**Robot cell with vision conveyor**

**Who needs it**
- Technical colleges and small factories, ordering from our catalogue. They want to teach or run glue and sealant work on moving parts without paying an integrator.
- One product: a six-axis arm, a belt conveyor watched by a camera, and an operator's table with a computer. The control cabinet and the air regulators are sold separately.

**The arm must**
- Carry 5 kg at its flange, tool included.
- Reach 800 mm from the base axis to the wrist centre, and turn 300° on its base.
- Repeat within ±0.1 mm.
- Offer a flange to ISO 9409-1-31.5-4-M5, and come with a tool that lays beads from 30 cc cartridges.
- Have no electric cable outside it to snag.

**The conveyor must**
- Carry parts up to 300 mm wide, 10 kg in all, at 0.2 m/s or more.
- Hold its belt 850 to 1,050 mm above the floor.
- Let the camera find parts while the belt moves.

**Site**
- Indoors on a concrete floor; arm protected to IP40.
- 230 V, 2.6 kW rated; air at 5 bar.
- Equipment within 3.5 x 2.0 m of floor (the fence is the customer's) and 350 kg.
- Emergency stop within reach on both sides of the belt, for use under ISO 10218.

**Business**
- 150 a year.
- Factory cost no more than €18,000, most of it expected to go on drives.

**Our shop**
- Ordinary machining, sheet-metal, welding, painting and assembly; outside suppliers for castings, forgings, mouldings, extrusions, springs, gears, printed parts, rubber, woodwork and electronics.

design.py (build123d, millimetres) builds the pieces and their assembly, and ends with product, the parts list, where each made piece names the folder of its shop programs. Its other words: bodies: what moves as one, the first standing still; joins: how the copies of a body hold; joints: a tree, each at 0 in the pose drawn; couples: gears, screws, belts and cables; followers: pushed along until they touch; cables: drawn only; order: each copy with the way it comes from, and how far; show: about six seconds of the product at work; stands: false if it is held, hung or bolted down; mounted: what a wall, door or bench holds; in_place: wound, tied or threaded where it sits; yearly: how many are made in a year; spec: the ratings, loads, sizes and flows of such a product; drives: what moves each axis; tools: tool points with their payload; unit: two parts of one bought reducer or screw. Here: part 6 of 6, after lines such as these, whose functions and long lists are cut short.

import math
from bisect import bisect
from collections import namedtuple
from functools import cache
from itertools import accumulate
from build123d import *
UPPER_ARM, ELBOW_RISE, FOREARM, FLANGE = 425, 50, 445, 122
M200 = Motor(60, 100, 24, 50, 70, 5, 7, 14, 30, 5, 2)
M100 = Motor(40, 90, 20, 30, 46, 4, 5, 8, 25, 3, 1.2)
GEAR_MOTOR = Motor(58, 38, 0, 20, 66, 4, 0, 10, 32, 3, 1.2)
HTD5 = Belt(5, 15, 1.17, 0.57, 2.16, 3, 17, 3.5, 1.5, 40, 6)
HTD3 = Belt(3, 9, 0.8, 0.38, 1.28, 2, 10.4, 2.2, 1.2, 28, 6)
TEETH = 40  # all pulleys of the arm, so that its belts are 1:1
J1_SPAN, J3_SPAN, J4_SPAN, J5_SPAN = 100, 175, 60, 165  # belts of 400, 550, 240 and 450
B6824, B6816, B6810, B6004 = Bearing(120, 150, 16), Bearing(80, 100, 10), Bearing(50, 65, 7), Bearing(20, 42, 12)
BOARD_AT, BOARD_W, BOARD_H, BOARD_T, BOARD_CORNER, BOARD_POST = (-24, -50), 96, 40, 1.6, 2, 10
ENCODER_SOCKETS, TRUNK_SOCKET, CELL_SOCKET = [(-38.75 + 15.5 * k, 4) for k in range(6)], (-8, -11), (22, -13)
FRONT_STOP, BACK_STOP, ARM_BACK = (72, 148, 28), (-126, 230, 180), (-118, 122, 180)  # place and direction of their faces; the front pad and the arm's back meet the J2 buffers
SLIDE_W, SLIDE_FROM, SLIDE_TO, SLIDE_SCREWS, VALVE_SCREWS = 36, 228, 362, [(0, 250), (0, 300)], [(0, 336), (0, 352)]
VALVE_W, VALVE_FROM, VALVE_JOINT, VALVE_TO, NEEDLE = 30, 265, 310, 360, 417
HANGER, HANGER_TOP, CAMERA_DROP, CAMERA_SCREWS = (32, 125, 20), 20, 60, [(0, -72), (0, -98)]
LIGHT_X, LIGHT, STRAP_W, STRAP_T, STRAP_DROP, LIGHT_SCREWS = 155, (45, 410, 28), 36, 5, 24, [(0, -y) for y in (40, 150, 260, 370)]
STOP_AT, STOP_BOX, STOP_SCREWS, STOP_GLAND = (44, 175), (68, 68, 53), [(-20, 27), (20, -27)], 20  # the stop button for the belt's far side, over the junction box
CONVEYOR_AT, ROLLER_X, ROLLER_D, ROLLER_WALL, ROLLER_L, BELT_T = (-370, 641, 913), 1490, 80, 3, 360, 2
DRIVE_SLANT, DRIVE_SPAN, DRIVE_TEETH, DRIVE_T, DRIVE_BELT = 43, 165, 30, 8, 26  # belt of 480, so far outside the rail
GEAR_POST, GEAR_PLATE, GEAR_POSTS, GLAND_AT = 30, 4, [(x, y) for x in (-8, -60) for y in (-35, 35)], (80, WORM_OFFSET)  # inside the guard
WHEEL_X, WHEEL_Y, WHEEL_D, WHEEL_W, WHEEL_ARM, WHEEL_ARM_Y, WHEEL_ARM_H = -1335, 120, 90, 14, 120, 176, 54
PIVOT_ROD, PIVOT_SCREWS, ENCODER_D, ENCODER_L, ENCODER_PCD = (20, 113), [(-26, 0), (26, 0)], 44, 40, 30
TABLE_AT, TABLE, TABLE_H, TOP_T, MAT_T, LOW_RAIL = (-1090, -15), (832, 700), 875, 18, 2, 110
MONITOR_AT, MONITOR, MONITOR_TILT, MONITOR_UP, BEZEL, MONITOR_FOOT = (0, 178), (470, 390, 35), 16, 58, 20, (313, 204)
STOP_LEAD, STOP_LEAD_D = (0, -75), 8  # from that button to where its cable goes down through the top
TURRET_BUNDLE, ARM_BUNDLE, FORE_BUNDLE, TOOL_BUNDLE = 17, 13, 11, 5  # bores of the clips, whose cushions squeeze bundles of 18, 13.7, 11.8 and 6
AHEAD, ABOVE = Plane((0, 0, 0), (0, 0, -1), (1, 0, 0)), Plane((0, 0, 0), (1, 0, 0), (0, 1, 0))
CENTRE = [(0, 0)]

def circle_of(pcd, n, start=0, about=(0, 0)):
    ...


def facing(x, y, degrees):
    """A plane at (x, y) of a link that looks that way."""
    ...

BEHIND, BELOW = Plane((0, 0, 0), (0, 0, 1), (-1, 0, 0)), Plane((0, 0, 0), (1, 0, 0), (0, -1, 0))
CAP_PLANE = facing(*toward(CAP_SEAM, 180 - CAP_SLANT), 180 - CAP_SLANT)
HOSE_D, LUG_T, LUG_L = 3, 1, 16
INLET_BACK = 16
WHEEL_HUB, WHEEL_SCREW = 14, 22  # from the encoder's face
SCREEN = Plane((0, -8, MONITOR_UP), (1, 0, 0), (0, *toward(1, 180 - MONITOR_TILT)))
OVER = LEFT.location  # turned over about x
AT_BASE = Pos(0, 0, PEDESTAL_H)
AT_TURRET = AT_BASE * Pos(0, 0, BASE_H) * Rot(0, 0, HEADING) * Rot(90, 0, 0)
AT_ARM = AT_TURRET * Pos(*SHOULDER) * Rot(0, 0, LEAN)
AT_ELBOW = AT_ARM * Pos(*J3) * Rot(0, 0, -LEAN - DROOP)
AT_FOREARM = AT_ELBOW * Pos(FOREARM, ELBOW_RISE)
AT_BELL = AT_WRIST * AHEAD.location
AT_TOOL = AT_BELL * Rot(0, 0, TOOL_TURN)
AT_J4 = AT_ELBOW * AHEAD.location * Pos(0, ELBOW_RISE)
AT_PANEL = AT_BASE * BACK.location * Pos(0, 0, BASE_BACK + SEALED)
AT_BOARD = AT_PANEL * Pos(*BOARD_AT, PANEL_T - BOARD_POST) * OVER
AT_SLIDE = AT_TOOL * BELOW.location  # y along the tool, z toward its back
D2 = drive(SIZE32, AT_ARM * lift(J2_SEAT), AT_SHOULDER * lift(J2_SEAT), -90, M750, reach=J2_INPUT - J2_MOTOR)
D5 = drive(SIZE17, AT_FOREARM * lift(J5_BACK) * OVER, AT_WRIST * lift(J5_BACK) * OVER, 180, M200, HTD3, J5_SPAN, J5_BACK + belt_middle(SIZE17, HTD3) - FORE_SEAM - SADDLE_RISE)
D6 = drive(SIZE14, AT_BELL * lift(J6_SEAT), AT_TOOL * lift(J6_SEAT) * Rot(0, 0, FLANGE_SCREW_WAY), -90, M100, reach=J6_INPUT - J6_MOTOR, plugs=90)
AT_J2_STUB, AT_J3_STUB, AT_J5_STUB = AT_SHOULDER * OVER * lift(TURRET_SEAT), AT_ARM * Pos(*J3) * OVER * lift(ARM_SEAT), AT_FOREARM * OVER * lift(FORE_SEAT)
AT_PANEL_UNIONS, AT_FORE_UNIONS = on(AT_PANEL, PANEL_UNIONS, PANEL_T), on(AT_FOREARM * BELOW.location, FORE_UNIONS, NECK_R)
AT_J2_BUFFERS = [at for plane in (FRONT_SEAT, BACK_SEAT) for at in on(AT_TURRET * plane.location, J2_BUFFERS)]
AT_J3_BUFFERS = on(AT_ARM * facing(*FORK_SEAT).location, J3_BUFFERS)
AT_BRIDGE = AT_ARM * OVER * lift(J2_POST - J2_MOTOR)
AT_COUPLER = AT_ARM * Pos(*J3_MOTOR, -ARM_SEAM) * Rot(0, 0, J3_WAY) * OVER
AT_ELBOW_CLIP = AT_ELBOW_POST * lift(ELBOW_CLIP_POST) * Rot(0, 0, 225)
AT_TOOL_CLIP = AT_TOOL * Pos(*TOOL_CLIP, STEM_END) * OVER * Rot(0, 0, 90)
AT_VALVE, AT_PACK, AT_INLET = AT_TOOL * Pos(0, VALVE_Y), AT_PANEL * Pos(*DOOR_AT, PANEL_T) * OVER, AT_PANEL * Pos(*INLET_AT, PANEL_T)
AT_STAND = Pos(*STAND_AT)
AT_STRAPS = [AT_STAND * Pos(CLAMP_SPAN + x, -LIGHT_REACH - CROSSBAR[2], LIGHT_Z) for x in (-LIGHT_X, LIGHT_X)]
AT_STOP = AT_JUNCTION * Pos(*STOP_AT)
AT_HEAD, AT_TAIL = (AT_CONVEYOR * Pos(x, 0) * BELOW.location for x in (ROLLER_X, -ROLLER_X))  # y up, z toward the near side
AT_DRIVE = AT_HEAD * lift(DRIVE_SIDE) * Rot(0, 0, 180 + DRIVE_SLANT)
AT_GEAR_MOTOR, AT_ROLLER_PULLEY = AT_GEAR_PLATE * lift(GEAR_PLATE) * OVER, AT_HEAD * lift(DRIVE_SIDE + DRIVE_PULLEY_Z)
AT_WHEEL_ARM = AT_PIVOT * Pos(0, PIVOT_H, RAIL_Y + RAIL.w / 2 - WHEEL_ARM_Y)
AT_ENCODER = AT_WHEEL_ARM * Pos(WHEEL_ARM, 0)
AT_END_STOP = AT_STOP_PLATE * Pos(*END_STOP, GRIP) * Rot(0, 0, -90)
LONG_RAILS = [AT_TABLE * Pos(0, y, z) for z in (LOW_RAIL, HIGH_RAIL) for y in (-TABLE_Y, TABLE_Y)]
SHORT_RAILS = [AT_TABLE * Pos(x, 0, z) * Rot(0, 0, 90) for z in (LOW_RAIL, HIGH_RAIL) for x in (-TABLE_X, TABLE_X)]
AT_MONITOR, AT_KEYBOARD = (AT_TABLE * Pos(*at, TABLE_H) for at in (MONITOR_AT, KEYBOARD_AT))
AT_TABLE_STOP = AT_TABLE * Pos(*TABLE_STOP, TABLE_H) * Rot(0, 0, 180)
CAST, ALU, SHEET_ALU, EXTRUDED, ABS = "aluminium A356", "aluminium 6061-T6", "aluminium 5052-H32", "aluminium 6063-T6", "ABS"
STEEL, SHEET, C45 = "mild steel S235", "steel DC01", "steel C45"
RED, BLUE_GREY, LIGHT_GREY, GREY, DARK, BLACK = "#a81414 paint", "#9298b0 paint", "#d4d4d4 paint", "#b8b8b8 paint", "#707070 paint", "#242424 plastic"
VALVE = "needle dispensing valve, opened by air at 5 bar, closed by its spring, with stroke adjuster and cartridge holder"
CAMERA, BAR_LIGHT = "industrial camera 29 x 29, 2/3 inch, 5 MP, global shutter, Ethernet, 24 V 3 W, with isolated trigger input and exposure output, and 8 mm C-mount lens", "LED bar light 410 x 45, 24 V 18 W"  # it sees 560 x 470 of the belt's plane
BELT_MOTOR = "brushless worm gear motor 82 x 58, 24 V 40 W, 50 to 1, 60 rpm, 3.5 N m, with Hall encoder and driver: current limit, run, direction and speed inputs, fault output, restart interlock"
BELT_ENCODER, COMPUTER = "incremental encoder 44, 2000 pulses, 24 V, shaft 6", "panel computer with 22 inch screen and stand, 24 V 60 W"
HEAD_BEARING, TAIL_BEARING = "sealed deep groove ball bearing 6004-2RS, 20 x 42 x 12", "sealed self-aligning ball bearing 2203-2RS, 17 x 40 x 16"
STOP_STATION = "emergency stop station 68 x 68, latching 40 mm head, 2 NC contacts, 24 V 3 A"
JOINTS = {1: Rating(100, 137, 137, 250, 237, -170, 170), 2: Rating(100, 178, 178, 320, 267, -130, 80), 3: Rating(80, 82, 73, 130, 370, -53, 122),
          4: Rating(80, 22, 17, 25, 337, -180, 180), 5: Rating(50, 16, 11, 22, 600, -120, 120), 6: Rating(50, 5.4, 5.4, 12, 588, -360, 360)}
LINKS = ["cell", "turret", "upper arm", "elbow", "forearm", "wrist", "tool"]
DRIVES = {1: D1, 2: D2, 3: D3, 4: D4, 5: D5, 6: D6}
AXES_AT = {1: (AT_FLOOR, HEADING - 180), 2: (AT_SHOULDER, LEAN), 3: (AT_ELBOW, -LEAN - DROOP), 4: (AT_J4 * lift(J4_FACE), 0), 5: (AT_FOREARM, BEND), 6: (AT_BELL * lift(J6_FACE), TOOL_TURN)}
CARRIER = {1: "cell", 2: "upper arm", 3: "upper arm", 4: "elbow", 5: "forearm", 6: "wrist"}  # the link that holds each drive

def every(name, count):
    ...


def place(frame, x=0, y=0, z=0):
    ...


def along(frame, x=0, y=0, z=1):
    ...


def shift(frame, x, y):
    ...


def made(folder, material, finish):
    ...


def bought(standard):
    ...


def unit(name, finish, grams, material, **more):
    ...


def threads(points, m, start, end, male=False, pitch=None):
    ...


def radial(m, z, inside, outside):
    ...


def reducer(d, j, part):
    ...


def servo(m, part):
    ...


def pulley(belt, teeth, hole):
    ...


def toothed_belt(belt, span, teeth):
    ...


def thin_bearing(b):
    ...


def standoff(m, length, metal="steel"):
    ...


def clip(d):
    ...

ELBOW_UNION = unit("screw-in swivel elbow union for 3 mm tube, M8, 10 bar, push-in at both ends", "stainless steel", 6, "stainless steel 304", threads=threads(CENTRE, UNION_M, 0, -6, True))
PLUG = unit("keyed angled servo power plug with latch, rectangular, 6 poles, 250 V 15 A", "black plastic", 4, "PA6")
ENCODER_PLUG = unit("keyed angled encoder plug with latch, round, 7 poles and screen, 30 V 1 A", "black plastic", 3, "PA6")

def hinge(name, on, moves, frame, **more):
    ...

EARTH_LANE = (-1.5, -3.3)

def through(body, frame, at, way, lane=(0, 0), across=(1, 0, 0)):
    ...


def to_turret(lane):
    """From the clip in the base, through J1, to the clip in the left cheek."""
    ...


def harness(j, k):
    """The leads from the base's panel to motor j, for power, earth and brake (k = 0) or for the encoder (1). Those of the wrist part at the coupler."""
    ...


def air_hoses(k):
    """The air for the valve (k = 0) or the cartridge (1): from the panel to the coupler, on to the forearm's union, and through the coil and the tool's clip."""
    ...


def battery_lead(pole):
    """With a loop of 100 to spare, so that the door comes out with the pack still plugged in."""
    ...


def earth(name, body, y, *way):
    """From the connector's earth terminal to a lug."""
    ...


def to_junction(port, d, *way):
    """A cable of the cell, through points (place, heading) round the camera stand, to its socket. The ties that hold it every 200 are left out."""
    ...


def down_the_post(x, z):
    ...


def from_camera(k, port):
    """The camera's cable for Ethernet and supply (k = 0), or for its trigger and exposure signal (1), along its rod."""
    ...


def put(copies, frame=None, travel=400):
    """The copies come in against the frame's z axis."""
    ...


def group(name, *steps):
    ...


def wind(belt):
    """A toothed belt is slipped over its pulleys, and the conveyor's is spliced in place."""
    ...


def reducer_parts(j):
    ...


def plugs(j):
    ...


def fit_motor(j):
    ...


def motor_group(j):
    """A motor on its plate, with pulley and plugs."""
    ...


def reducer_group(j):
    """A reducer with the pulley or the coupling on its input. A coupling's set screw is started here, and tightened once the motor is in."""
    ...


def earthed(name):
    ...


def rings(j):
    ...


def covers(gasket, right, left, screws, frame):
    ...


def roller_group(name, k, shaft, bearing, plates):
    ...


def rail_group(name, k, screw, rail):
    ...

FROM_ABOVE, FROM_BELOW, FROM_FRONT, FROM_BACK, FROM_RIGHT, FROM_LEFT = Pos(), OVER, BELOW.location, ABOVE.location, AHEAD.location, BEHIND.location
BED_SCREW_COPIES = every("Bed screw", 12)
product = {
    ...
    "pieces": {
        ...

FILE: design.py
        "J4 motor pulley": pulley(HTD3, TEETH, M200.shaft),
        "J4 pulley set screw": bought("ISO4026 M4x6"),
        "J4 belt": toothed_belt(HTD3, J4_SPAN, TEETH),
        "Elbow cap": made("elbow_cap", ABS, "#3c3c3c plastic"),
        "Elbow cap screw": bought("ISO4762 M4x10"),
        "Forearm": made("forearm", CAST, RED),
        "J4 cable tube": made("j4_cable_tube", ALU, "aluminium"),
        "J4 output screw": bought("ISO4762 M3x16"),
        "Forearm bung": unit("rubber bung for a cast hole of 54, EPDM", "black rubber", 28, "rubber"),
        "Forearm union": ELBOW_UNION,
        "J5 reducer housing": reducer(D5, 5, 0),
        "J5 reducer output": reducer(D5, 5, 1),
        "J5 wave generator": reducer(D5, 5, 2),
        "J5 reducer screw": bought("ISO4762 M3x16"),
        "J5 motor plate": made("j5_motor_plate", ALU, "aluminium"),
        "J5 plate screw": bought("ISO4762 M4x25"),
        "J5 motor stator": servo(M200, 0),
        "J5 motor rotor": servo(M200, 1),
        "J5 motor brake": servo(M200, 2),
        "J5 motor encoder": servo(M200, 3),
        "J5 motor plug": PLUG,
        "J5 encoder plug": ENCODER_PLUG,
        "J5 motor screw": bought("ISO4762 M5x16"),
        "J5 reducer pulley": made("wrist_pulley", ALU, "aluminium"),
        "J5 pulley screw": bought("ISO4762 M3x8"),
        "J5 motor pulley": pulley(HTD3, TEETH, M200.shaft),
        "J5 pulley set screw": bought("ISO4026 M4x6"),
        "J5 belt": toothed_belt(HTD3, J5_SPAN, TEETH),
        "J5 stub axle": made("j5_stub_axle", ALU, "aluminium"),
        "J5 stub screw": bought("ISO4762 M3x12"),
        "Forearm harness clip": clip(FORE_BUNDLE),
        "Forearm clip screw": bought("ISO4762 M5x10"),
        "Forearm gasket": made("forearm_gasket", "rubber", "black rubber"),
        "Forearm cover": made("forearm_cover", ABS, BLACK),
        "Forearm cover screw": bought("ISO4762 M4x10"),
        "Wrist body": made("wrist_body", CAST, LIGHT_GREY),
        "J5 output screw": bought("ISO4762 M3x12"),
        "J5 bearing outer ring": thin_bearing(B6810),
        "J5 bearing inner ring": thin_bearing(B6810),
        "Motor bell": made("motor_bell", ALU, "aluminium"),
        "Bell screw": bought("ISO4762 M3x16"),
        "J6 reducer housing": reducer(D6, 6, 0),
        "J6 reducer output": reducer(D6, 6, 1),
        "J6 wave generator": reducer(D6, 6, 2),
        "J6 reducer screw": bought("ISO4762 M3x16"),
        "J6 coupling": made("j6_coupling", C45, "blackened steel"),
        "J6 coupling screw": bought("ISO4762 M3x10"),
        "J6 coupling set screw": bought("ISO4026 M3x8"),
        "J6 motor stator": servo(M100, 0),
        "J6 motor rotor": servo(M100, 1),
        "J6 motor brake": servo(M100, 2),
        "J6 motor encoder": servo(M100, 3),
        "J6 motor plug": PLUG,
        "J6 encoder plug": ENCODER_PLUG,
        "J6 motor screw": bought("ISO4762 M4x10"),
        "J6 cable tie": unit("cable tie 3.6 x 200, heat-stabilised nylon", "black plastic", 0.8, "PA6", flexible=True),
        "Tool flange": made("tool_flange", C45, "steel"),
        "J6 output screw": bought("ISO4762 M3x10"),
        "Flange dowel": bought("ISO2338 5x28"),
        "Tool adapter": made("tool_adapter", ALU, "black paint"),
        "Adapter screw": bought("ISO4762 M5x16"),
        "Tool stem": made("tool_stem", ALU, "aluminium"),
        "Stem screw": bought("ISO4762 M5x16"),
        "Tool head": made("tool_head", ALU, "aluminium"),
        "Tool head dowel": bought("ISO2338 4x24"),
        "Tool head screw": bought("ISO4762 M5x16"),
        "Tool back": made("tool_back", ALU, "aluminium"),
        "Tool back screw": bought("ISO4762 M4x16"),
        "Valve spacer": made("valve_spacer", ALU, "#8496a6 paint"),
        "Valve slide": made("valve_slide", ALU, "#8496a6 paint"),
        "Slide screw": bought("ISO4762 M5x25"),
        "Valve actuator": unit(VALVE, "#1560c8 paint", 90, "aluminium 6061-T6"),
        "Valve body": unit(VALVE, "stainless steel", 260, "stainless steel 304",
                           threads=[{"male": False, "d": 4, "pitch": 0.7, "from": [0, -VALVE_W / 2, z], "to": [0, 9 - VALVE_W / 2, z]} for _, z in VALVE_SCREWS]),
        "Valve screw": bought("ISO4762 M4x16"),
        "Fluid cartridge": unit("dispensing cartridge 30 cc with piston, air cap and luer lock, 7 bar", "clear", 14, "PP"),
        "Tool hose clip": clip(TOOL_BUNDLE),
        "Tool clip screw": bought("ISO4762 M5x10"),
        "Bar block": made("bar_block", ALU, "aluminium"),
        "Accessory bar": made("accessory_bar", ALU, "#7c8890 paint"),
        "Bar screw": bought("ISO4762 M5x35"),
        "Stand column": made("stand_column", STEEL, GREY),
        "Stand cap": made("stand_cap", STEEL, GREY),
        "Stand top": made("stand_top", ALU, "aluminium"),
        "Stand top screw": bought("ISO7380 M8x16"),
        "Camera post": made("camera_post", ALU, "aluminium"),
        "Post screw": bought("ISO4762 M12x35"),
        "Camera clamp": made("camera_clamp", ALU, "aluminium"),
        "Light clamp": made("light_clamp", ALU, "aluminium"),
        "Pinch screw": bought("ISO4762 M6x30"),
        "Camera rod": made("camera_rod", ALU, "aluminium"),
        "Rod end screw": bought("ISO4762 M6x16"),
        "Camera hanger": made("camera_hanger", ALU, "aluminium"),
        "Hanger set screw": bought("ISO4026 M6x12"),
        "Camera": unit(CAMERA, "#6f94a4 paint", 80, "aluminium 6061-T6", threads=threads(CAMERA_SCREWS, 3, 0, 6)),
        "Camera lens": unit(CAMERA, "black paint", 90, "aluminium 6061-T6"),
        "Camera screw": bought("ISO4762 M3x25"),
        "Light rod": made("light_rod", ALU, "aluminium"),
        "Crossbar holder": made("crossbar_holder", ALU, "aluminium"),
        "Holder set screw": bought("ISO4026 M6x12"),
        "Crossbar": made("crossbar", ALU, "aluminium"),
        "Crossbar cap": made("crossbar_cap", ALU, "aluminium"),
        "Crossbar screw": bought("ISO4762 M5x25"),
        "Light strap": made("light_strap", STEEL, "zinc steel"),
        "Strap screw": bought("ISO4762 M6x25"),
        "Strap washer": unit("heavy washer DIN 7349 M6, 6.4 x 17 x 3", "zinc steel", 4.5, "steel"),
        "Strap nut": bought("ISO4032 M6"),
        "Bar light": unit(BAR_LIGHT, "#2c2c2c paint", 480, "aluminium 6063-T6", threads=threads(LIGHT_SCREWS, 5, 0, -7)),
        "Light diffuser": unit(BAR_LIGHT, "white plastic", 50, "PC"),
        "Light screw": bought("ISO7380 M5x10"),
        "Junction box": unit("junction box with 3 feed plugs and 10 keyed M12 sockets: two separate rails 24 V 8 A with a fuse to each socket, Ethernet switch, 16 signal lines wired through", "grey plastic", 390, "PA6"),
        "Junction box screw": bought("ISO4762 M4x12"),
        "Stop station": unit(STOP_STATION, "yellow plastic", 120, "PC"),
        "Stop button": unit(STOP_STATION, "red plastic", 19, "PA6"),
        "Stop station screw": bought("ISO4762 M4x12"),
        "Leg foot": made("leg_foot", STEEL, DARK),
        "Conveyor leg": made("conveyor_leg", STEEL, DARK),
        "Leg brace": made("leg_brace", STEEL, DARK),
        "Leg plate": made("leg_plate", STEEL, DARK),
        "Return tape": unit("self-adhesive nylon wear strip, 120 x 360 x 1", "black plastic", 49, "PA6"),
        "Side rail": made("side_rail", EXTRUDED, "aluminium"),
        "Slot nut": unit("T-slot nut M6 for 30 profile, slot 8", "zinc steel", 9, "steel", threads=threads(CENTRE, 6, -0.7, -7.8)),
        "Leg screw": bought("ISO4762 M6x16"),
        "Tail bed": made("tail_bed", "stainless steel 304", "stainless steel"),
        "Slider bed": made("slider_bed", "stainless steel 304", "stainless steel"),
        "Bed screw": bought("ISO7380 M6x10"),
        "Head plate": made("head_plate", ALU, DARK),
        "Tail plate": made("tail_plate", ALU, DARK),
        "Head plate screw": bought("ISO4762 M6x16"),
        "Tail plate washer": unit("heavy washer DIN 7349 M6, 6.4 x 17 x 3", "zinc steel", 4.5, "steel"),
        "Tail plate screw": bought("ISO7380 M6x50"),
        "Tail plate nut": bought("ISO4032 M6"),
        "Take-up block": made("take_up_block", STEEL, "zinc steel"),
        "Take-up block screw": bought("ISO4762 M6x16"),
        "Jack screw": bought("ISO4026 M8x60"),
        "Roller bearing outer ring": unit(HEAD_BEARING, "steel", 37, "steel"),
        "Roller bearing inner ring": unit(HEAD_BEARING, "steel", 32, "steel"),
        "Tail bearing outer ring": unit(TAIL_BEARING, "steel", 45, "steel"),
        "Tail bearing inner ring": unit(TAIL_BEARING, "steel", 44, "steel"),
        "Drive shaft": made("drive_shaft", STEEL, "steel"),
        "Roller tube": made("roller_tube", STEEL, "zinc steel"),
        "Roller disc": made("roller_disc", STEEL, "zinc steel"),
        "Tail shaft": made("tail_shaft", STEEL, "steel"),
        "Conveyor belt": unit("endless conveyor belt, green PVC on polyester, 2 x 340 x 6200", "#84dc84 plastic", 4440, "rubber", flexible=True),
        "Drive spacer": made("drive_spacer", ALU, DARK),
        "Guard plate": made("guard_plate", ALU, DARK),
        "Spacer screw": bought("ISO4762 M6x50"),
        "Cable gland": bought("GLAND M12"),
        "Gear motor post": standoff(4, GEAR_POST),
        "Gear motor plate": made("gear_motor_plate", STEEL, "zinc steel"),
        "Gear plate screw": bought("ISO4762 M4x10"),
        "Gear motor": unit(BELT_MOTOR, "#5c5c5c paint", 800, "aluminium 6061-T6", threads=threads(circle_of(GEAR_MOTOR.pcd, 4, 45), GEAR_MOTOR.m, 0, -8)),
        "Gear motor shaft": unit(BELT_MOTOR, "steel", 45, "steel"),
        "Gear motor screw": bought("ISO7380 M4x10"),
        "Gear motor pulley": pulley(HTD5, DRIVE_TEETH, GEAR_MOTOR.shaft),
        "Roller pulley set screw": bought("ISO4026 M4x10"),
        "Roller pulley": pulley(HTD5, DRIVE_TEETH, B6004.d),
        "Drive belt": toothed_belt(HTD5, DRIVE_SPAN, DRIVE_TEETH),
        "Guard wall": made("guard_wall", SHEET, DARK),
        "Guard lid": made("guard_lid", SHEET, DARK),
        "Guard screw": bought("ISO4762 M4x10"),
        "Pivot block": made("pivot_block", ALU, "aluminium"),
        "Pivot block screw": bought("ISO4762 M6x16"),
        "Pivot rod": made("pivot_rod", ALU, "aluminium"),
        "Pivot set screw": bought("ISO4026 M6x8"),
        "Wheel arm": made("wheel_arm", ALU, "aluminium"),
        "Pivot bush": unit("flanged plain bush 10 x 12 x 10, flange 18, plastic", "dark grey plastic", 0.71, "filled pa6 with solid lubricant"),
        "Pivot screw": unit("shoulder screw 10 x 10, M8, ISO 7379, 12.9", "blackened steel", 20, "steel", threads=threads(CENTRE, 8, -2.8, -13, True)),
        "Belt encoder": unit(BELT_ENCODER, "#303030 paint", 130, "aluminium 6061-T6", threads=threads(circle_of(ENCODER_PCD, 3), 3, 0, -6)),
        "Belt encoder screw": bought("ISO4762 M3x12"),
        "Belt encoder shaft": unit(BELT_ENCODER, "steel", 15, "steel"),

        "Measuring wheel": unit("measuring wheel 90 x 14, polyurethane tyre, bore 6", "#c88c0c plastic", 120, "aluminium 6061-T6", threads=[radial(4, WHEEL_SCREW, 3, 10)]),
        "Wheel set screw": bought("ISO4026 M4x6"),
        "Stop plate": made("stop_plate", ALU, "aluminium"),
        "Stop plate screw": bought("ISO4762 M6x16"),
        "Table foot": made("table_foot", ALU, "aluminium"),
        "Table leg": made("table_leg", EXTRUDED, "aluminium"),
        "Table foot screw": bought("ISO4762 M8x30"),
        "Long table rail": made("long_table_rail", EXTRUDED, "aluminium"),
        "Short table rail": made("short_table_rail", EXTRUDED, "aluminium"),
        "Rail end screw": bought("ISO7380 M8x20"),
        "Table top": made("table_top", "MDF", "#b4b4b4 paint"),
        "Table top screw": bought("WOOD 4x40"),
        "Table mat": made("table_mat", "rubber", "#84dc84 plastic"),
        "Monitor": unit(COMPUTER, "#9c9c9c plastic", 4600, "ABS"),
        "Screen bed": unit(COMPUTER, "black rubber", 20, "foam"),
        "Screen": unit(COMPUTER, "#6c68b8 plastic", 700, "glass"),
        "Keyboard": unit("wireless keyboard", "#9c9c9c plastic", 650, "ABS"),
        "Keys": unit("wireless keyboard", "#202020 plastic", 150, "ABS"),
        "Table stop screw": bought("ISO4762 M4x35"),
        "Table stop washer": bought("ISO7089 M4"),
        "Table stop nut": bought("ISO4032 M4"),
    },
    "bodies": {
        "cell": ["Floor plate-1"],
        "turret": ["J1 reducer output-1", "Turret-1", "J1 stop dog-1", *every("J2 stop buffer", 4), "J1 cable tube-1", *every("J1 output screw", 12), "Port seal-1", *every("Fixture hole plug", 10), "Zero hole plug-1", "Cable cap-1",
            *every("Cable cap screw", 3), "J2 drive plate-1", "J2 drive plate dowel-1", *every("J2 drive plate screw", 8), *every("J2 output screw", 12), "J2 stub axle-1", *every("J2 stub screw", 8),
            "Turret earth lug-1", "Turret earth screw-1", "Turret harness clip-1", "Turret clip screw-1", *every("Shoulder gasket", 2), "Right shoulder cover-1", "Left shoulder cover-1",
            *every("Shoulder cover screw", 12), "J2 reducer output-1", "J2 bearing inner ring-1"],
        "J1 input": ["J1 wave generator-1", "J1 reducer pulley-1", *every("J1 pulley screw", 6)],
        "J1 rotor": ["J1 motor rotor-1", "J1 motor pulley-1", "J1 pulley set screw-1"],
        "upper arm": ["Upper arm-1", "J2 reducer housing-1", *every("J2 reducer screw", 12), "J2 motor stator-1", "J2 motor brake-1", "J2 motor encoder-1", *plugs(2),
            *every("J2 motor screw", 4), "Hub plug-1", "J2 bearing outer ring-1", "Stop pad-1", *every("Stop pad screw", 2), "J3 reducer housing-1", *every("J3 reducer screw", 12),
            "J3 motor plate-1", *every("J3 plate screw", 4), "J3 motor stator-1", "J3 motor brake-1", "J3 motor encoder-1", *plugs(3), *every("J3 motor screw", 4),
            "J3 belt-1", "J3 stub axle-1", *every("J3 stub screw", 6), "Arm harness clip-1", "Arm clip screw-1", *every("Elbow gasket", 2), "Right elbow cover-1", "Left elbow cover-1",
            *every("Elbow cover screw", 12), "J3 bearing inner ring-1", *every("J3 lower buffer", 2), *every("Bridge post", 2), "Harness bridge-1",
            *every("Bridge screw", 2), "Shoulder harness clamp-1", *every("Shoulder clamp screw", 2), "J3 stop pin-1", "J3 stop buffer-1", "Zero hole plug-2", "Arm coupler-1", *every("Coupler screw", 2)],
        "J2 rotor": ["J2 wave generator-1", "J2 coupling-1", *every("J2 coupling screw", 6), "J2 coupling set screw-1", "J2 motor rotor-1"],
        "elbow": ["J3 reducer output-1", "Elbow housing-1", *every("J3 output screw", 12), "J3 bearing outer ring-1", "Elbow pad-1", *every("Elbow pad screw", 2), "J4 reducer housing-1",
            *every("J4 reducer screw", 12), *every("J4 motor post", 4), "J4 motor plate-1", *every("J4 plate screw", 4), "J4 motor stator-1", "J4 motor brake-1", "J4 motor encoder-1",
            *plugs(4), *every("J4 motor screw", 4), "J4 belt-1", "Elbow clip post-1", "Elbow harness clip-1", "Elbow clip screw-1", "Elbow cap-1", *every("Elbow cap screw", 4)],
        "J3 input": ["J3 wave generator-1", "J3 reducer pulley-1", *every("J3 pulley screw", 6)],
        "J3 rotor": ["J3 motor rotor-1", "J3 motor pulley-1", "J3 pulley set screw-1"],
        "forearm": ["J4 reducer output-1", "Forearm-1", "J4 cable tube-1", *every("J4 output screw", 12), "Forearm bung-1", *every("Forearm union", 2), "J5 reducer housing-1",
            *every("J5 reducer screw", 12), "J5 motor plate-1", *every("J5 plate screw", 4), "J5 motor stator-1", "J5 motor brake-1", "J5 motor encoder-1",
            *plugs(5), *every("J5 motor screw", 4), "J5 belt-1", "J5 stub axle-1", *every("J5 stub screw", 6), "Forearm harness clip-1", "Forearm clip screw-1",
            *every("Forearm gasket", 2), *every("Forearm cover", 2), *every("Forearm cover screw", 14), "J5 bearing inner ring-1"],
        "J4 input": ["J4 wave generator-1", "J4 reducer pulley-1", *every("J4 pulley screw", 6)],
        "J4 rotor": ["J4 motor rotor-1", "J4 motor pulley-1", "J4 pulley set screw-1"],
        "wrist": ["J5 reducer output-1", "Wrist body-1", *every("J5 output screw", 12), "J5 bearing outer ring-1", "Motor bell-1", *every("Bell screw", 6), "J6 reducer housing-1",
            *every("J6 reducer screw", 8), "J6 motor stator-1", "J6 motor brake-1", "J6 motor encoder-1", *plugs(6), *every("J6 motor screw", 4), "J6 cable tie-1"],
        "J5 input": ["J5 wave generator-1", "J5 reducer pulley-1", *every("J5 pulley screw", 6)],
        "J5 rotor": ["J5 motor rotor-1", "J5 motor pulley-1", "J5 pulley set screw-1"],
        "tool": ["J6 reducer output-1", "Tool flange-1", *every("J6 output screw", 8), "Flange dowel-1", "Tool adapter-1", *every("Adapter screw", 4), "Tool stem-1", *every("Stem screw", 4),
            "Tool head-1", *every("Tool head screw", 3), "Tool back-1", *every("Tool back screw", 2), "Valve spacer-1", "Valve slide-1", *every("Slide screw", 2), "Valve actuator-1",
            "Valve body-1", *every("Valve screw", 2), "Bar block-1", "Accessory bar-1", *every("Bar screw", 2), "Tool head dowel-1", "Fluid cartridge-1", "Tool hose clip-1", "Tool clip screw-1"],
        "J6 rotor": ["J6 wave generator-1", "J6 coupling-1", *every("J6 coupling screw", 6), "J6 coupling set screw-1", "J6 motor rotor-1"],
        "drive roller": ["Roller bearing inner ring-1", "Roller bearing inner ring-2", "Drive shaft-1", "Roller tube-1", "Roller disc-1", "Roller disc-2", "Roller pulley-1", "Roller pulley set screw-2"],
        "tail roller": [*every("Tail bearing inner ring", 2), "Tail shaft-1", "Roller tube-2", "Roller disc-3", "Roller disc-4"],
        "gear motor shaft": ["Gear motor shaft-1", "Gear motor pulley-1", "Roller pulley set screw-1"],
        "wheel arm": ["Wheel arm-1", "Pivot bush-1", "Belt encoder-1", *every("Belt encoder screw", 3)],
        "measuring wheel": ["Belt encoder shaft-1", "Measuring wheel-1", "Wheel set screw-1"],
    },
    "joins": [
        # MIG fillet welds; the guard's lid is TIG welded
        ["Pedestal column-1", "Floor plate-1", "weld"], ["Pedestal top-1", "Pedestal column-1", "weld"], ["Stand column-1", "Floor plate-2", "weld"], ["Stand cap-1", "Stand column-1", "weld"],
        *([f"Conveyor leg-{k + 1}", other, "weld"] for k in range(4) for other in (f"Leg foot-{k + 1}", f"Leg brace-{k // 2 + 1}", f"Leg plate-{k // 2 + 1}")),
        *([f"Roller disc-{k + 1}", other, "weld"] for k in range(4) for other in (f"Roller tube-{k // 2 + 1}", ("Drive shaft-1", "Tail shaft-1")[k // 2])),
        ["Guard lid-1", "Guard wall-1", "weld"],
        *([pin, "Pedestal top-1", "press"] for pin in (*every("Foot dowel", 2),)), ["Hub plug-1", "Upper arm-1", "press"], ["Forearm bung-1", "Forearm-1", "press"],
        *([plug, "Turret-1", "press"] for plug in (*every("Fixture hole plug", 10),)), *([post, "Base panel-1", "press"] for post in (*every("Board standoff", 4),)),
        ["Flange dowel-1", "Tool flange-1", "press"],  # only tapped in, m6 in H7, and shut in by the reducer and the stem
        ["J1 stop pin-1", "Base-1", "press"], ["J2 drive plate dowel-1", "J2 drive plate-1", "press"], ["J3 stop pin-1", "Upper arm-1", "press"], ["Tool head dowel-1", "Tool head-1", "press"], ["Pivot bush-1", "Wheel arm-1", "press"],
        *([f"J{j} stop buffer-1", f"J{j} stop pin-1", "press"] for j in (1, 3)),
        ["Zero hole plug-1", "Turret-1", "press"], ["Zero hole plug-2", "Upper arm-1", "press"], ["J6 cable tie-1", "J6 motor stator-1", "tie"],
        # plugs latch in their sockets, and the cartridge's luer taper locks in the valve
        *([plug, f"J{j} motor {part}-1", "press"] for j in DRIVES for plug, part in zip(plugs(j), ("brake", "encoder"))), ["Battery plug-1", "Backup battery-1", "press"], ["Fluid cartridge-1", "Valve body-1", "press"],
        # Bearings and the J4 tube are slid in with a retaining compound. The inner rings of the forks stay dry, so that the stub axles draw out, and so do the rollers' far outer rings, which float.
        *([rings(j)[0], link, "glue"] for j, link in ((2, "Upper arm-1"), (3, "Elbow housing-1"), (5, "Wrist body-1"))), ["J4 cable tube-1", "Forearm-1", "glue"],
        ["Roller bearing outer ring-1", "Head plate-1", "glue"], ["Tail bearing outer ring-1", "Tail plate-1", "glue"],
        *([inner, shaft, "glue"] for name, shaft in (("Roller", "Drive shaft-1"), ("Tail", "Tail shaft-1")) for inner in every(f"{name} bearing inner ring", 2)),
        ["Port seal-1", "Turret-1", "glue"], *([f"Return tape-{k}", f"Leg plate-{k}", "glue"] for k in (1, 2)),
        *([f"{name} clamp-1", bar, "clamp"] for name in ("Camera", "Light") for bar in ("Camera post-1", f"{name} rod-1")),
        *(["Screen bed-1", other, "glue"] for other in ("Screen-1", "Monitor-1")), *([f"Light diffuser-{k}", f"Bar light-{k}", "glue"] for k in (1, 2)),
        ["Backup battery-1", "Battery door-1", "glue"], ["Table mat-1", "Table top-1", "glue"], ["Monitor-1", "Table mat-1", "rests"], ["Keyboard-1", "Table mat-1", "rests"],
    ],
    # Within 3 degrees past both ends of their ranges J1, J2 and J3 meet polyurethane buffers, and J5 the fork; J4 and J6 are stopped by the controller.
    "joints": [
        *(hinge(f"J{j}", LINKS[j - 1], LINKS[j], frame, range=[JOINTS[j].low - pose, JOINTS[j].high - pose]) for j, (frame, pose) in AXES_AT.items()),
        *(hinge(f"J{j} input", CARRIER[j], f"J{j} input", d.end) for j, d in DRIVES.items() if d.belt),
        *(hinge(f"J{j} rotor", CARRIER[j], f"J{j} rotor", d.rotor) for j, d in DRIVES.items()),
        hinge("conveyor", "cell", "drive roller", AT_HEAD * OVER), hinge("tail roller", "cell", "tail roller", AT_TAIL * OVER),
        hinge("gear motor", "cell", "gear motor shaft", AT_GEAR_MOTOR),
        hinge("wheel arm", "cell", "wheel arm", AT_WHEEL_ARM, range=[-2, 10]), hinge("measuring wheel", "wheel arm", "measuring wheel", AT_ENCODER * OVER),
    ],
    "followers": [{"joint": "wheel arm", "between": ["Measuring wheel-1", "Conveyor belt-1"], "toward": -1}],
    "couples": [
        *({"follows": f"J{j} input" if d.belt else f"J{j} rotor", "drive": f"J{j}", "ratio": JOINTS[j].ratio * (1 if j in (2, 3, 5) else -1), "between": reducer_parts(j)[:0:-1], "unit": True} for j, d in DRIVES.items()),
        *({"follows": f"J{j} rotor", "drive": f"J{j} input", "between": [f"J{j} motor pulley-1", f"J{j} reducer pulley-1"], "belt": f"J{j} belt-1"} for j, d in DRIVES.items() if d.belt),
        {"follows": "gear motor", "drive": "conveyor", "between": ["Gear motor pulley-1", "Roller pulley-1"], "belt": "Drive belt-1"},
        {"follows": "tail roller", "drive": "conveyor", "between": ["Roller tube-2", "Roller tube-1"], "belt": "Conveyor belt-1"},
        {"follows": "measuring wheel", "drive": "conveyor", "ratio": -(ROLLER_D + 2 * BELT_T) / WHEEL_D, "between": ["Measuring wheel-1", "Roller tube-1"], "belt": "Conveyor belt-1", "crossed": True},
    ],
    "drives": [
        *({"joint": f"J{j}", "by": [f"J{j} motor stator-1", f"J{j} motor rotor-1"], "rated": r.rated, "peak": r.peak, "speed": r.speed, "brake": True} for j, r in JOINTS.items()),
        {"joint": "conveyor", "by": ["Gear motor-1", "Gear motor shaft-1"], "rated": 3.3, "peak": 6, "speed": 360},
    ],
    "tools": [{"on": "Tool flange-1", "at": place(AT_TOOL, z=FLANGE), "payload_kg": 5}],
    # Supply rails. The robot's cabinet is left out; its cable ends in the robot plug, and its two-channel stop circuit takes the power off all drives and brakes.
    #   230 V three-phase from six servo drives: J1, J2 4.7 A (14 A peak), J3 2.8 A (8.4 A), J4, J5 1.6 A (4.8 A), J6 1 A (3 A), each by its power cable (0.75 and 0.3 mm2)
    #   24 V 2.5 A from the cabinet's brake outputs: the six brakes, by a pair in each power cable
    #   5 V 0.6 A and six RS-485 pairs from the drives: by the trunk to the encoder board, and from there by the encoder cables
    #   3.6 V 0.2 mA from the backup battery: by the encoder board to the encoders' turn counters; it is changed with the controller on
    #   24 V 6 A and Ethernet, by the junction box's first feed, never switched: camera 3 W, lights 2 x 18 W, belt encoder 1 W, computer 60 W, Ethernet switch 5 W; 4.4 A in all
    #   24 V 5 A, by its second feed, through both contacts of the cabinet's safety relay: the gear motor alone, 2.2 A (4 A at its current limit)
    #   Signals, by its third feed, 16 lines:
    #     4 to the safety relay: the two channels through the three stop buttons (sockets 2, 8 and 10), in series with those on cabinet and pendant. The relay closes again only by its monitored reset button
    #     4 to the controller's tracking counter: the belt encoder's A and B pairs (socket 4)
    #     3 at the same counter, by the camera's second cable (socket 7): a trigger every 200 of belt, the exposure signal that latches the count within 0.1 ms (0.03 of belt), and their common
    #     5 at the controller's conveyor axis, by the gear motor's hybrid cable (socket 9): run, direction, speed 0 to 10 V, fault, and their common.
    #       Run is off while teaching and after any stop, and the driver starts only on a new rising edge of it, never when its supply returns
    # The site's fence or area scanner, which keeps people out of the moving arm's reach, goes to the guard input of the same relay
    #   Earth: a core in each power cable earths the link that carries that motor; base, panel and turret have a lead and a screw of their own
    # The dispenser (solenoid valves and regulators) stands by the cabinet and is left out. Only air passes through the arm: 5 bar opens the valve, and 3 bar presses on the cartridge's piston.
    "cables": [
        *({"d": HOSE_D, "finish": "#dce4ec plastic", "through": way} for k in (0, 1) for way in air_hoses(k)),
        earth("Base", "cell", 40, through("cell", AT_BASE, (108, -42, 250), (-0.6, -0.2, 1))), earth("Panel", "cell", 36, through("cell", AT_PANEL, (2, 62, -26), (1, 0, 0.2), across=(0, 1, 0))),
        earth("Turret", "turret", 32, *to_turret(EARTH_LANE)),
        *({"d": 4 if k else 6 if j < 4 else 5, "finish": "green rubber" if k else "orange rubber", "through": way} for j in DRIVES for k in (0, 1) for way in harness(j, k)),
        {"d": 7, "finish": "green rubber", "through": [through("cell", AT_BOARD, (*TRUNK_SOCKET, BOARD_T), (0, 0, 1)), through("cell", AT_PANEL, (-28, 2, -52), (0, 1, 0)),
                                                      through("cell", AT_INLET, (0, 26, -INLET_BACK), (0, 0, 1))]},
        *({"d": 1.5, "finish": finish, "through": battery_lead(pole)} for pole, finish in ((1, "red rubber"), (-1, "black rubber"))),
        from_camera(0, 0), from_camera(1, 6),
        to_junction(1, 5, through("cell", AT_STOP, (0, -STOP_BOX[1] / 2 - STOP_GLAND, STOP_GLAND), (0, -1, 0)), ((-34, 158, 830), (0.5, 0.4, -0.8))),
        to_junction(4, 4, through("cell", AT_STRAPS[0], (0, -2, -STRAP_DROP - 14), (0, 1, 0)), ((-30, 0, 1385), (0.5, 0.7, -0.5)), *down_the_post(-7, 1330)),
        to_junction(2, 4, through("cell", AT_STRAPS[1], (0, -2, -STRAP_DROP - 14), (0, 1, 0)), ((44, 8, 1385), (-0.7, 0.5, -0.5)), *down_the_post(12, 1330)),
        to_junction(3, 4, through("wheel arm", AT_ENCODER, (0, 0, -ENCODER_L), (0, 0, -1)), ((-880, -165, 950), (0.4, 0, -1)), ((-780, -180, 880), (1, 0, 0)), ((-200, -175, 870), (1, 0.1, -0.1)), ((-100, 110, 770), (0, 1, 0)), ((-55, 180, 760), (1, 0, 0))),
        to_junction(8, 6, through("cell", AT_DRIVE, (*GLAND_AT, DRIVE_T + GEAR_POST + GEAR_PLATE + 0.5), (0, 0, -1)), (place(AT_STAND.inverse() * AT_DRIVE, *GLAND_AT, -30), (0, 1, 0)),
                    ((1860, -260, 842), (-0.1, 1, 0)), ((1740, -180, 846), (-1, 0.1, 0.1)), ((1300, -178, 875), (-1, 0, 0)), ((230, -178, 875), (-1, 0, 0)),
                    ((120, -90, 830), (-0.2, 1, -0.5)), ((102, 110, 705), (0, 1, 0)), ((58, 185, 685), (-1, 0, 0))),
        to_junction(5, 6, through("cell", AT_MONITOR * SCREEN.location, (100, 40, -MONITOR[2]), (0, 0, -1)), ((-185, -730, 900), (0, 1, -0.5)), ((-180, -695, 840), (0, 0.2, -1)), ((-160, -560, 740), (0, 1, 0)),
                    ((-102, 110, 725), (0, 1, 0)), ((-58, 185, 725), (1, 0, 0))),
        to_junction(7, 5, through("cell", AT_TABLE_STOP, (0, -STOP_BOX[1] / 2 - STOP_GLAND, STOP_GLAND), (0, -1, 0)), *((place(AT_STAND.inverse() * AT_TABLE_STOP, *STOP_LEAD, z), (0, 0, -1)) for z in (0, -MAT_T - TOP_T)),
                    ((-600, -1242, 832), (0.65, 0.75, 0)), ((-200, -780, 808), (0.2, 1, -0.1)), ((-168, -560, 732), (0, 1, 0)), ((-102, 110, 712), (0, 1, 0)), ((-58, 185, 712), (1, 0, 0))),
        to_junction(9, 5, through("cell", AT_END_STOP, (0, -STOP_BOX[1] / 2 - STOP_GLAND, STOP_GLAND), (0, -1, 0)), ((1790, -180, 985), (-1, 0, 0)), ((1585, -176, 891), (-1, 0, 0)), ((245, -176, 891), (-1, 0, 0)),
                    ((137, -90, 838), (-0.2, 1, -0.5)), ((117, 110, 690), (0, 1, 0)), ((37, 206, 676), (-1, 0, 0))),
    ],
    "order": [
        put(["Floor plate-1"]), put(["Pedestal column-1"], FROM_ABOVE), put(["Pedestal top-1"], FROM_ABOVE), put([*every("Foot dowel", 2)], FROM_ABOVE),
        *(reducer_group(j) for j in DRIVES), *(motor_group(j) for j, d in DRIVES.items() if d.belt),
        group("panel", put(["Base panel-1"]), put([*every("Board standoff", 4)], AT_PANEL), put(["Encoder board-1"], AT_BOARD), put([*every("Board screw", 4)], AT_BOARD), put(["Robot connector-1"], AT_PANEL), put([*every("Connector screw", 4)], AT_PANEL),
              put([*every("Panel union", 2)], AT_PANEL), *earthed("Panel")),
        group("door", put(["Battery door-1"]), put(["Backup battery-1"], AT_PACK), put(["Battery plug-1"], AT_PACK * ABOVE.location)),
        group("base", put(["Base-1"]), put(["J1 stop pin-1"], FROM_ABOVE), put(["@J1 reducer"], FROM_ABOVE), put([*every("J1 reducer screw", 12)], FROM_ABOVE), put(["J1 stop buffer-1"], FROM_ABOVE), *earthed("Base"), put([*every("J1 motor post", 4)], FROM_BELOW), put(["@J1 motor"], FROM_BELOW),
              put([*every("J1 plate screw", 4)], FROM_BELOW), wind("J1 belt-1"), put(["Base clip post-1"], FROM_BELOW), put(["Base harness clip-1"], FROM_BELOW), put(["Base clip screw-1"], FROM_BELOW),
              put(["Blanking plug-1"], FROM_LEFT), put(["Name plate-1"], FROM_FRONT), put([*every("Name plate screw", 4)], FROM_FRONT),
              put(["Panel gasket-1"], AT_PANEL), put(["@panel"], AT_PANEL), put([*every("Panel screw", 6)], AT_PANEL), put(["@door"], AT_PANEL), put([*every("Door screw", 4)], AT_PANEL)),
        put(["@base"], FROM_ABOVE), put([*every("Foot bolt", 4)], FROM_ABOVE),
        put(["Robot plug-1"], AT_PANEL), put([*every("Plug screw", 2)], AT_PANEL), put(["Connector box-1"], AT_PANEL), put([*every("Box screw", 4)], AT_PANEL),
        group("turret", put(["Turret-1"]), put(["J1 stop dog-1"], FROM_BELOW), put([*every("Fixture hole plug", 10)][:5], AT_TURRET), put([*every("Fixture hole plug", 10)[5:], "Zero hole plug-1"], AT_TURRET * OVER)),
        put(["@turret"], FROM_ABOVE), put(["J1 cable tube-1"], FROM_ABOVE, 500), put([*every("J1 output screw", 12)], FROM_ABOVE), {"put": ["Port seal-1"], "path": [along(AT_TURRET), [0, 0, 400]]}, put(["Cable cap-1"], FROM_ABOVE), put([*every("Cable cap screw", 3)], FROM_ABOVE),
        *(put([buffer], at) for buffer, at in zip(every("J2 stop buffer", 4), AT_J2_BUFFERS)), group("drive plate", put(["J2 drive plate-1"]), put(["J2 drive plate dowel-1"], AT_ARM)),
        group("upper arm", put(["Upper arm-1"]), put(["J3 stop pin-1", "Zero hole plug-2"], AT_ARM), put(["J3 stop buffer-1"], AT_ARM * OVER, 40), put(every("J3 lower buffer", 2), AT_J3_BUFFERS[0]),
              put(["@J2 reducer"], AT_ARM), put([*every("J2 reducer screw", 12)], AT_ARM), put(rings(2), AT_ARM * OVER),
              put(["Stop pad-1"], AT_ARM * facing(*FRONT_STOP).location), put([*every("Stop pad screw", 2)], AT_ARM * facing(*FRONT_STOP).location)),
        put(["@upper arm"], FROM_ABOVE), put(["@drive plate"], AT_ARM), put([*every("J2 output screw", 12)], AT_ARM), put([*every("J2 drive plate screw", 8)], AT_ARM),
        put(["J2 stub axle-1"], AT_J2_STUB), put([*every("J2 stub screw", 8)], AT_J2_STUB),
        group("J2 motor", put([f"J2 motor {part}-1" for part in ("stator", "rotor", "brake", "encoder")]), put(plugs(2), D2.stator * ABOVE.location)),
        put(["@J2 motor"], AT_J2_STUB), put([*every("J2 motor screw", 4)], AT_J2_STUB), put(["Hub plug-1"], AT_ARM * FROM_RIGHT),
        put([*every("Bridge post", 2)], AT_BRIDGE), put(["Harness bridge-1"], AT_BRIDGE), put([*every("Bridge screw", 2)], AT_BRIDGE), put(["Shoulder harness clamp-1"], AT_BRIDGE), put([*every("Shoulder clamp screw", 2)], AT_BRIDGE),
        *earthed("Turret"), put(["Turret harness clip-1"], AT_J2_STUB), put(["Turret clip screw-1"], AT_J2_STUB),
        group("elbow", put(["Elbow housing-1"]), put(rings(3), AT_J3_STUB), put(["Elbow pad-1"], AT_ELBOW * ABOVE.location), put([*every("Elbow pad screw", 2)], AT_ELBOW * ABOVE.location),
              put(["@J4 reducer"], AT_J4), put([*every("J4 reducer screw", 12)], AT_J4), put([*every("J4 motor post", 4)], AT_J4 * OVER)),
        put(["@elbow"], FROM_ABOVE), put(["@J3 reducer"], AT_ARM), put([*every("J3 reducer screw", 12)], AT_ARM), put([*every("J3 output screw", 12)], AT_J3_STUB), put(["J3 stub axle-1"], AT_J3_STUB), put([*every("J3 stub screw", 6)], AT_J3_STUB),
        put(["@J3 motor"], AT_ARM), put([*every("J3 plate screw", 4)], AT_ARM), wind("J3 belt-1"),
        put(["Arm coupler-1"], AT_COUPLER), put([*every("Coupler screw", 2)], AT_COUPLER), put(["Arm harness clip-1"], AT_J3_STUB), put(["Arm clip screw-1"], AT_J3_STUB),
        {"put": ["@J4 motor"], "path": [shift(AT_ELBOW, *move) for move in ((-16, 0), (0, 10), (-88, 0), (-22, 8), (-200, 0))]}, put([*every("J4 plate screw", 4), "Elbow clip post-1"], AT_J4 * OVER), wind("J4 belt-1"), put(["Elbow harness clip-1"], AT_ELBOW_CLIP), put(["Elbow clip screw-1"], AT_ELBOW_CLIP),
        group("forearm", put(["Forearm-1"]), put(["J4 cable tube-1"], AT_J4, 550), put([*every("Forearm union", 2)], AT_FORE_UNIONS[0], 60)),  # on the bench the tube is guided and clocked from the open neck
        put(["@forearm"], AT_J4), put([*every("J4 output screw", 12)], AT_J4, 500), put(["Forearm bung-1"], AT_J4),
        group("wrist", put(["Wrist body-1"]), put(rings(5), AT_J5_STUB)),
        put(["@wrist"], AT_J4), put(["@J5 reducer"], AT_FOREARM), put([*every("J5 reducer screw", 12)], AT_FOREARM), put([*every("J5 output screw", 12)], AT_J5_STUB), put(["J5 stub axle-1"], AT_J5_STUB), put([*every("J5 stub screw", 6)], AT_J5_STUB),
        put(["@J5 motor"], AT_FOREARM), put([*every("J5 plate screw", 4)], AT_FOREARM), wind("J5 belt-1"), put(["Forearm harness clip-1"], AT_J5_STUB), put(["Forearm clip screw-1"], AT_J5_STUB),
        group("J6 drive", put(["Motor bell-1"]), put(["@J6 reducer"], AT_BELL), put([*every("J6 reducer screw", 8)], AT_BELL), *fit_motor(6),
              put(plugs(6), D6.stator * ABOVE.location), {"put": ["J6 cable tie-1"], "in_place": "tied"}),
        group("flange", put(["Tool flange-1"]), put(["Flange dowel-1"], AT_TOOL)),  # the dowel goes in on the bench, so that no force passes through the reducer
        put(["@J6 drive"], AT_BELL), put([*every("Bell screw", 6)], AT_BELL), put(["@flange"], AT_TOOL), put([*every("J6 output screw", 8)], AT_TOOL),
        *covers("Shoulder gasket", "Right shoulder cover-1", "Left shoulder cover-1", [*every("Shoulder cover screw", 12)], AT_TURRET),
        *covers("Elbow gasket", "Right elbow cover-1", "Left elbow cover-1", [*every("Elbow cover screw", 12)], AT_ARM),
        *covers("Forearm gasket", *every("Forearm cover", 2), [*every("Forearm cover screw", 14)], AT_FOREARM), put(["Elbow cap-1"], AT_ELBOW * CAP_PLANE.location), put([*every("Elbow cap screw", 4)], AT_ELBOW * CAP_PLANE.location),
        put(["Tool adapter-1"], AT_TOOL), put([*every("Adapter screw", 4)], AT_TOOL), put(["Tool stem-1"], AT_TOOL), put([*every("Stem screw", 4)], AT_TOOL),
        group("tool frame", put(["Tool head-1"]), put(["Tool head dowel-1"], AT_TOOL), put(["Tool hose clip-1"], AT_TOOL_CLIP), put(["Tool clip screw-1"], AT_TOOL_CLIP),
              put(["Tool back-1"], AT_TOOL), put([*every("Tool back screw", 2)], AT_TOOL * OVER), put(["Bar block-1"], AT_TOOL), put(["Accessory bar-1"], AT_TOOL), put([*every("Bar screw", 2)], AT_TOOL)),
        group("valve", put(["Valve slide-1"]), put(["Valve actuator-1", "Valve body-1"], AT_SLIDE * OVER), put([*every("Valve screw", 2)], AT_SLIDE)),
        put(["@tool frame"], AT_TOOL), put([*every("Tool head screw", 3)], AT_TOOL), put(["Valve spacer-1"], AT_TOOL), put(["@valve"], AT_TOOL), put([*every("Slide screw", 2)], AT_SLIDE),
        {"put": ["Fluid cartridge-1"], "path": [[45 * v for v in along(AT_TOOL, z=-1)], [150 * v for v in along(AT_TOOL, -1, 0, 0)]]},

        put([*every("Leg foot", 4)], FROM_ABOVE, 100), put([*every("Conveyor leg", 4)], FROM_ABOVE, 100), put([*every("Leg brace", 2)], FROM_RIGHT, 100), put([*every("Leg plate", 2)], FROM_ABOVE, 100), put([*every("Return tape", 2)], FROM_ABOVE, 100), put([*every("Side rail", 2)], FROM_ABOVE, 100),
        put([*every("Slot nut", 36)], FROM_LEFT, 3000), put([*every("Leg screw", 8)], FROM_BELOW, 100), put(["Tail bed-1", *every("Slider bed", 2)], FROM_ABOVE, 100),
        *({"put": BED_SCREW_COPIES[k::2], "path": [[0, 60 - 120 * k, 0], [0, 0, -120]]} for k in (0, 1)),
        roller_group("drive roller", 0, "Drive shaft-1", "Roller bearing", "Head plate"), roller_group("tail roller", 1, "Tail shaft-1", "Tail bearing", "Tail plate"),
        put(["@drive roller"], FROM_ABOVE, 150), put(["@tail roller"], FROM_ABOVE, 150), put([*every("Take-up block", 2)], FROM_ABOVE, 150),
        *({"put": [*every("Head plate screw", 8)[4 * k:4 * k + 4], *every("Tail plate nut", 8)[4 * k:4 * k + 4], *every("Take-up block screw", 4)[2 * k:2 * k + 2]], "path": [[0, 60 - 120 * k, 0], [0, 0, -150]]} for k in (0, 1)),
        # the belt is tensioned and tracked from outside: jack screws from below, tail plate screws through the rails
        wind("Conveyor belt-1"), {"put": every("Jack screw", 2), "path": [[60, 0, 0], [0, 0, -150]]}, *(put(every(f"Tail plate {part}", 8)[4 * k:4 * k + 4], side, 100) for k, side in enumerate((FROM_FRONT, FROM_BACK)) for part in ("washer", "screw")),
        group("gear motor", put(["Gear motor plate-1"]), put(["Gear motor-1", "Gear motor shaft-1"], FROM_FRONT), put([*every("Gear motor screw", 4)], FROM_BACK), put(["Gear motor pulley-1"], FROM_BACK),
              put(["Roller pulley set screw-1"], AT_DRIVE * ABOVE.location)),
        group("guard plate", put(["Guard plate-1"]), put(["Cable gland-1"], FROM_BACK), put([*every("Gear motor post", 4)], FROM_FRONT)),
        group("guard", put(["Guard wall-1"]), put(["Guard lid-1"], FROM_FRONT)),
        put(["Drive spacer-1"], FROM_FRONT), put(["@guard plate"], FROM_FRONT), put([*every("Spacer screw", 4)], FROM_FRONT), put(["Roller pulley-1"], FROM_FRONT), put(["Roller pulley set screw-2"], FROM_ABOVE),
        put(["@gear motor"], FROM_FRONT), wind("Drive belt-1"), put([*every("Gear plate screw", 4)], FROM_FRONT),
        put(["@guard"], FROM_FRONT), put([*every("Guard screw", 4)][::2], AT_DRIVE * ABOVE.location), put([*every("Guard screw", 4)][1::2], AT_DRIVE * BELOW.location),
        group("wheel arm", put(["Wheel arm-1"]), put(["Pivot bush-1"], FROM_BACK), put(["Belt encoder-1", "Belt encoder shaft-1"], FROM_BACK), put([*every("Belt encoder screw", 3)], FROM_FRONT), put(["Measuring wheel-1"], FROM_FRONT), put(["Wheel set screw-1"], FROM_ABOVE)),
        put(["Pivot block-1"], FROM_ABOVE), put([*every("Pivot block screw", 2)], FROM_ABOVE), put(["Pivot rod-1"], FROM_BACK), put(["Pivot set screw-1"], FROM_ABOVE), put(["@wheel arm"], FROM_ABOVE), put(["Pivot screw-1"], FROM_FRONT),
        put(["Stop plate-1"], FROM_ABOVE), put(every("Stop plate screw", 2), FROM_ABOVE), put(["Stop station-3", "Stop button-3"], FROM_ABOVE), put(every("Stop station screw", 4)[2:], FROM_ABOVE),

        put(["Floor plate-2"], FROM_BACK), put(["Stand column-1"], FROM_ABOVE), put(["Stand cap-1"], FROM_ABOVE), put(["Junction box-1"], FROM_BACK), put([*every("Junction box screw", 2)], FROM_BACK),
        put(["Stop station-1", "Stop button-1"], FROM_BACK), put([*every("Stop station screw", 2)], FROM_BACK),
        group("post", put(["Stand top-1"]), put(["Camera post-1"], FROM_ABOVE), put(["Post screw-1"], FROM_BELOW)),
        put(["@post"], FROM_ABOVE), put([*every("Stand top screw", 6)], FROM_ABOVE),
        put(["Light clamp-1"], FROM_ABOVE, 500), put(["Light rod-1"], FROM_BACK), put(["Pinch screw-3"], FROM_FRONT), put(["Pinch screw-4"], FROM_ABOVE),
        put(["Camera clamp-1"], FROM_ABOVE), put(["Camera rod-1"], FROM_BACK), put(["Pinch screw-1"], FROM_FRONT), put(["Pinch screw-2", "Rod end screw-1"], FROM_ABOVE),
        group("camera", put(["Camera hanger-1"]), put(["Camera-1", "Camera lens-1"], FROM_FRONT), put([*every("Camera screw", 2)], FROM_BACK)),
        put(["@camera"], FROM_FRONT), put(["Hanger set screw-1"], FROM_ABOVE),
        put(["Crossbar holder-1"], FROM_FRONT), put(["Holder set screw-1"], FROM_ABOVE, 60), put(["Crossbar-1"], FROM_FRONT), put(["Crossbar cap-1"], FROM_FRONT), put([*every("Crossbar screw", 4)], FROM_FRONT),
        *(step for k in (1, 2) for step in (group(f"light {k}", put([f"Light strap-{k}"]), put([f"Bar light-{k}", f"Light diffuser-{k}"], FROM_BELOW), put([*every("Light screw", 8)][4 * k - 4:4 * k], FROM_ABOVE)), put([f"@light {k}"], FROM_FRONT, 100))),
        put([*every("Strap screw", 2)], FROM_FRONT, 450), put([*every("Strap washer", 2)], FROM_BACK), put([*every("Strap nut", 2)], FROM_BACK),

        *(step for k in range(1, 5) for step in (group(f"table leg {k}", put([f"Table leg-{k}"]), put([f"Table foot-{k}"], FROM_BELOW), put([f"Table foot screw-{k}"], FROM_BELOW)), put([f"@table leg {k}"], FROM_ABOVE, 100))),
        *(step for name, first, rails in (("Long table rail", 0, LONG_RAILS), ("Short table rail", 8, SHORT_RAILS)) for k, rail in enumerate(rails)
          for step in (rail_group(name, k, first + 2 * k, rail), put([f"@{name}-{k + 1}"], FROM_ABOVE, 800))),
        put(["Table top-1"], FROM_ABOVE), put([*every("Table top screw", 6)], FROM_BELOW, 100), put(["Table mat-1"], FROM_ABOVE), put(["Monitor-1", "Screen bed-1", "Screen-1"], FROM_ABOVE), put(["Keyboard-1", "Keys-1"], FROM_ABOVE),
        put(["Stop station-2", "Stop button-2"], FROM_ABOVE), put(every("Table stop screw", 2), FROM_ABOVE), *(put(every(f"Table stop {part}", 2), FROM_BELOW, 100) for part in ("washer", "nut")),
    ],
    "show": [
        {"move": {"conveyor": 400, "J1": 8, "J2": -12, "J3": 2, "J5": 5, "J6": 30}, "seconds": 1.2},
        {"move": {"conveyor": 800, "J1": -26, "J2": -5, "J3": -9, "J5": 9, "J6": 70}, "seconds": 1.4, "steady": True},
        {"move": {"conveyor": 1150, "J1": -100, "J2": 22, "J3": 28, "J4": 95, "J5": 40, "J6": 95}, "seconds": 1.4},
        {"move": {"conveyor": 1400, "J1": -75, "J2": 22, "J3": 20, "J4": -90, "J5": 40, "J6": -60}, "seconds": 1.2},
        {"move": {"conveyor": 1700, "J1": 0, "J2": 0, "J3": 0, "J4": 0, "J5": 0, "J6": 0}, "seconds": 1.3},
    ],
    "stands": False,
    # The pedestal's plate, the stand's plate and the conveyor's feet are anchored to the floor; the table only stands on its feet
    "mounted": [*every("Floor plate", 2), *every("Leg foot", 4), *every("Table foot", 4)],
    "spec": {"grams": 293000, "volts": 230, "watts": 2600, "ip": 40, "mates": [["Tool flange-1", "PCD 31.5"]]},
}
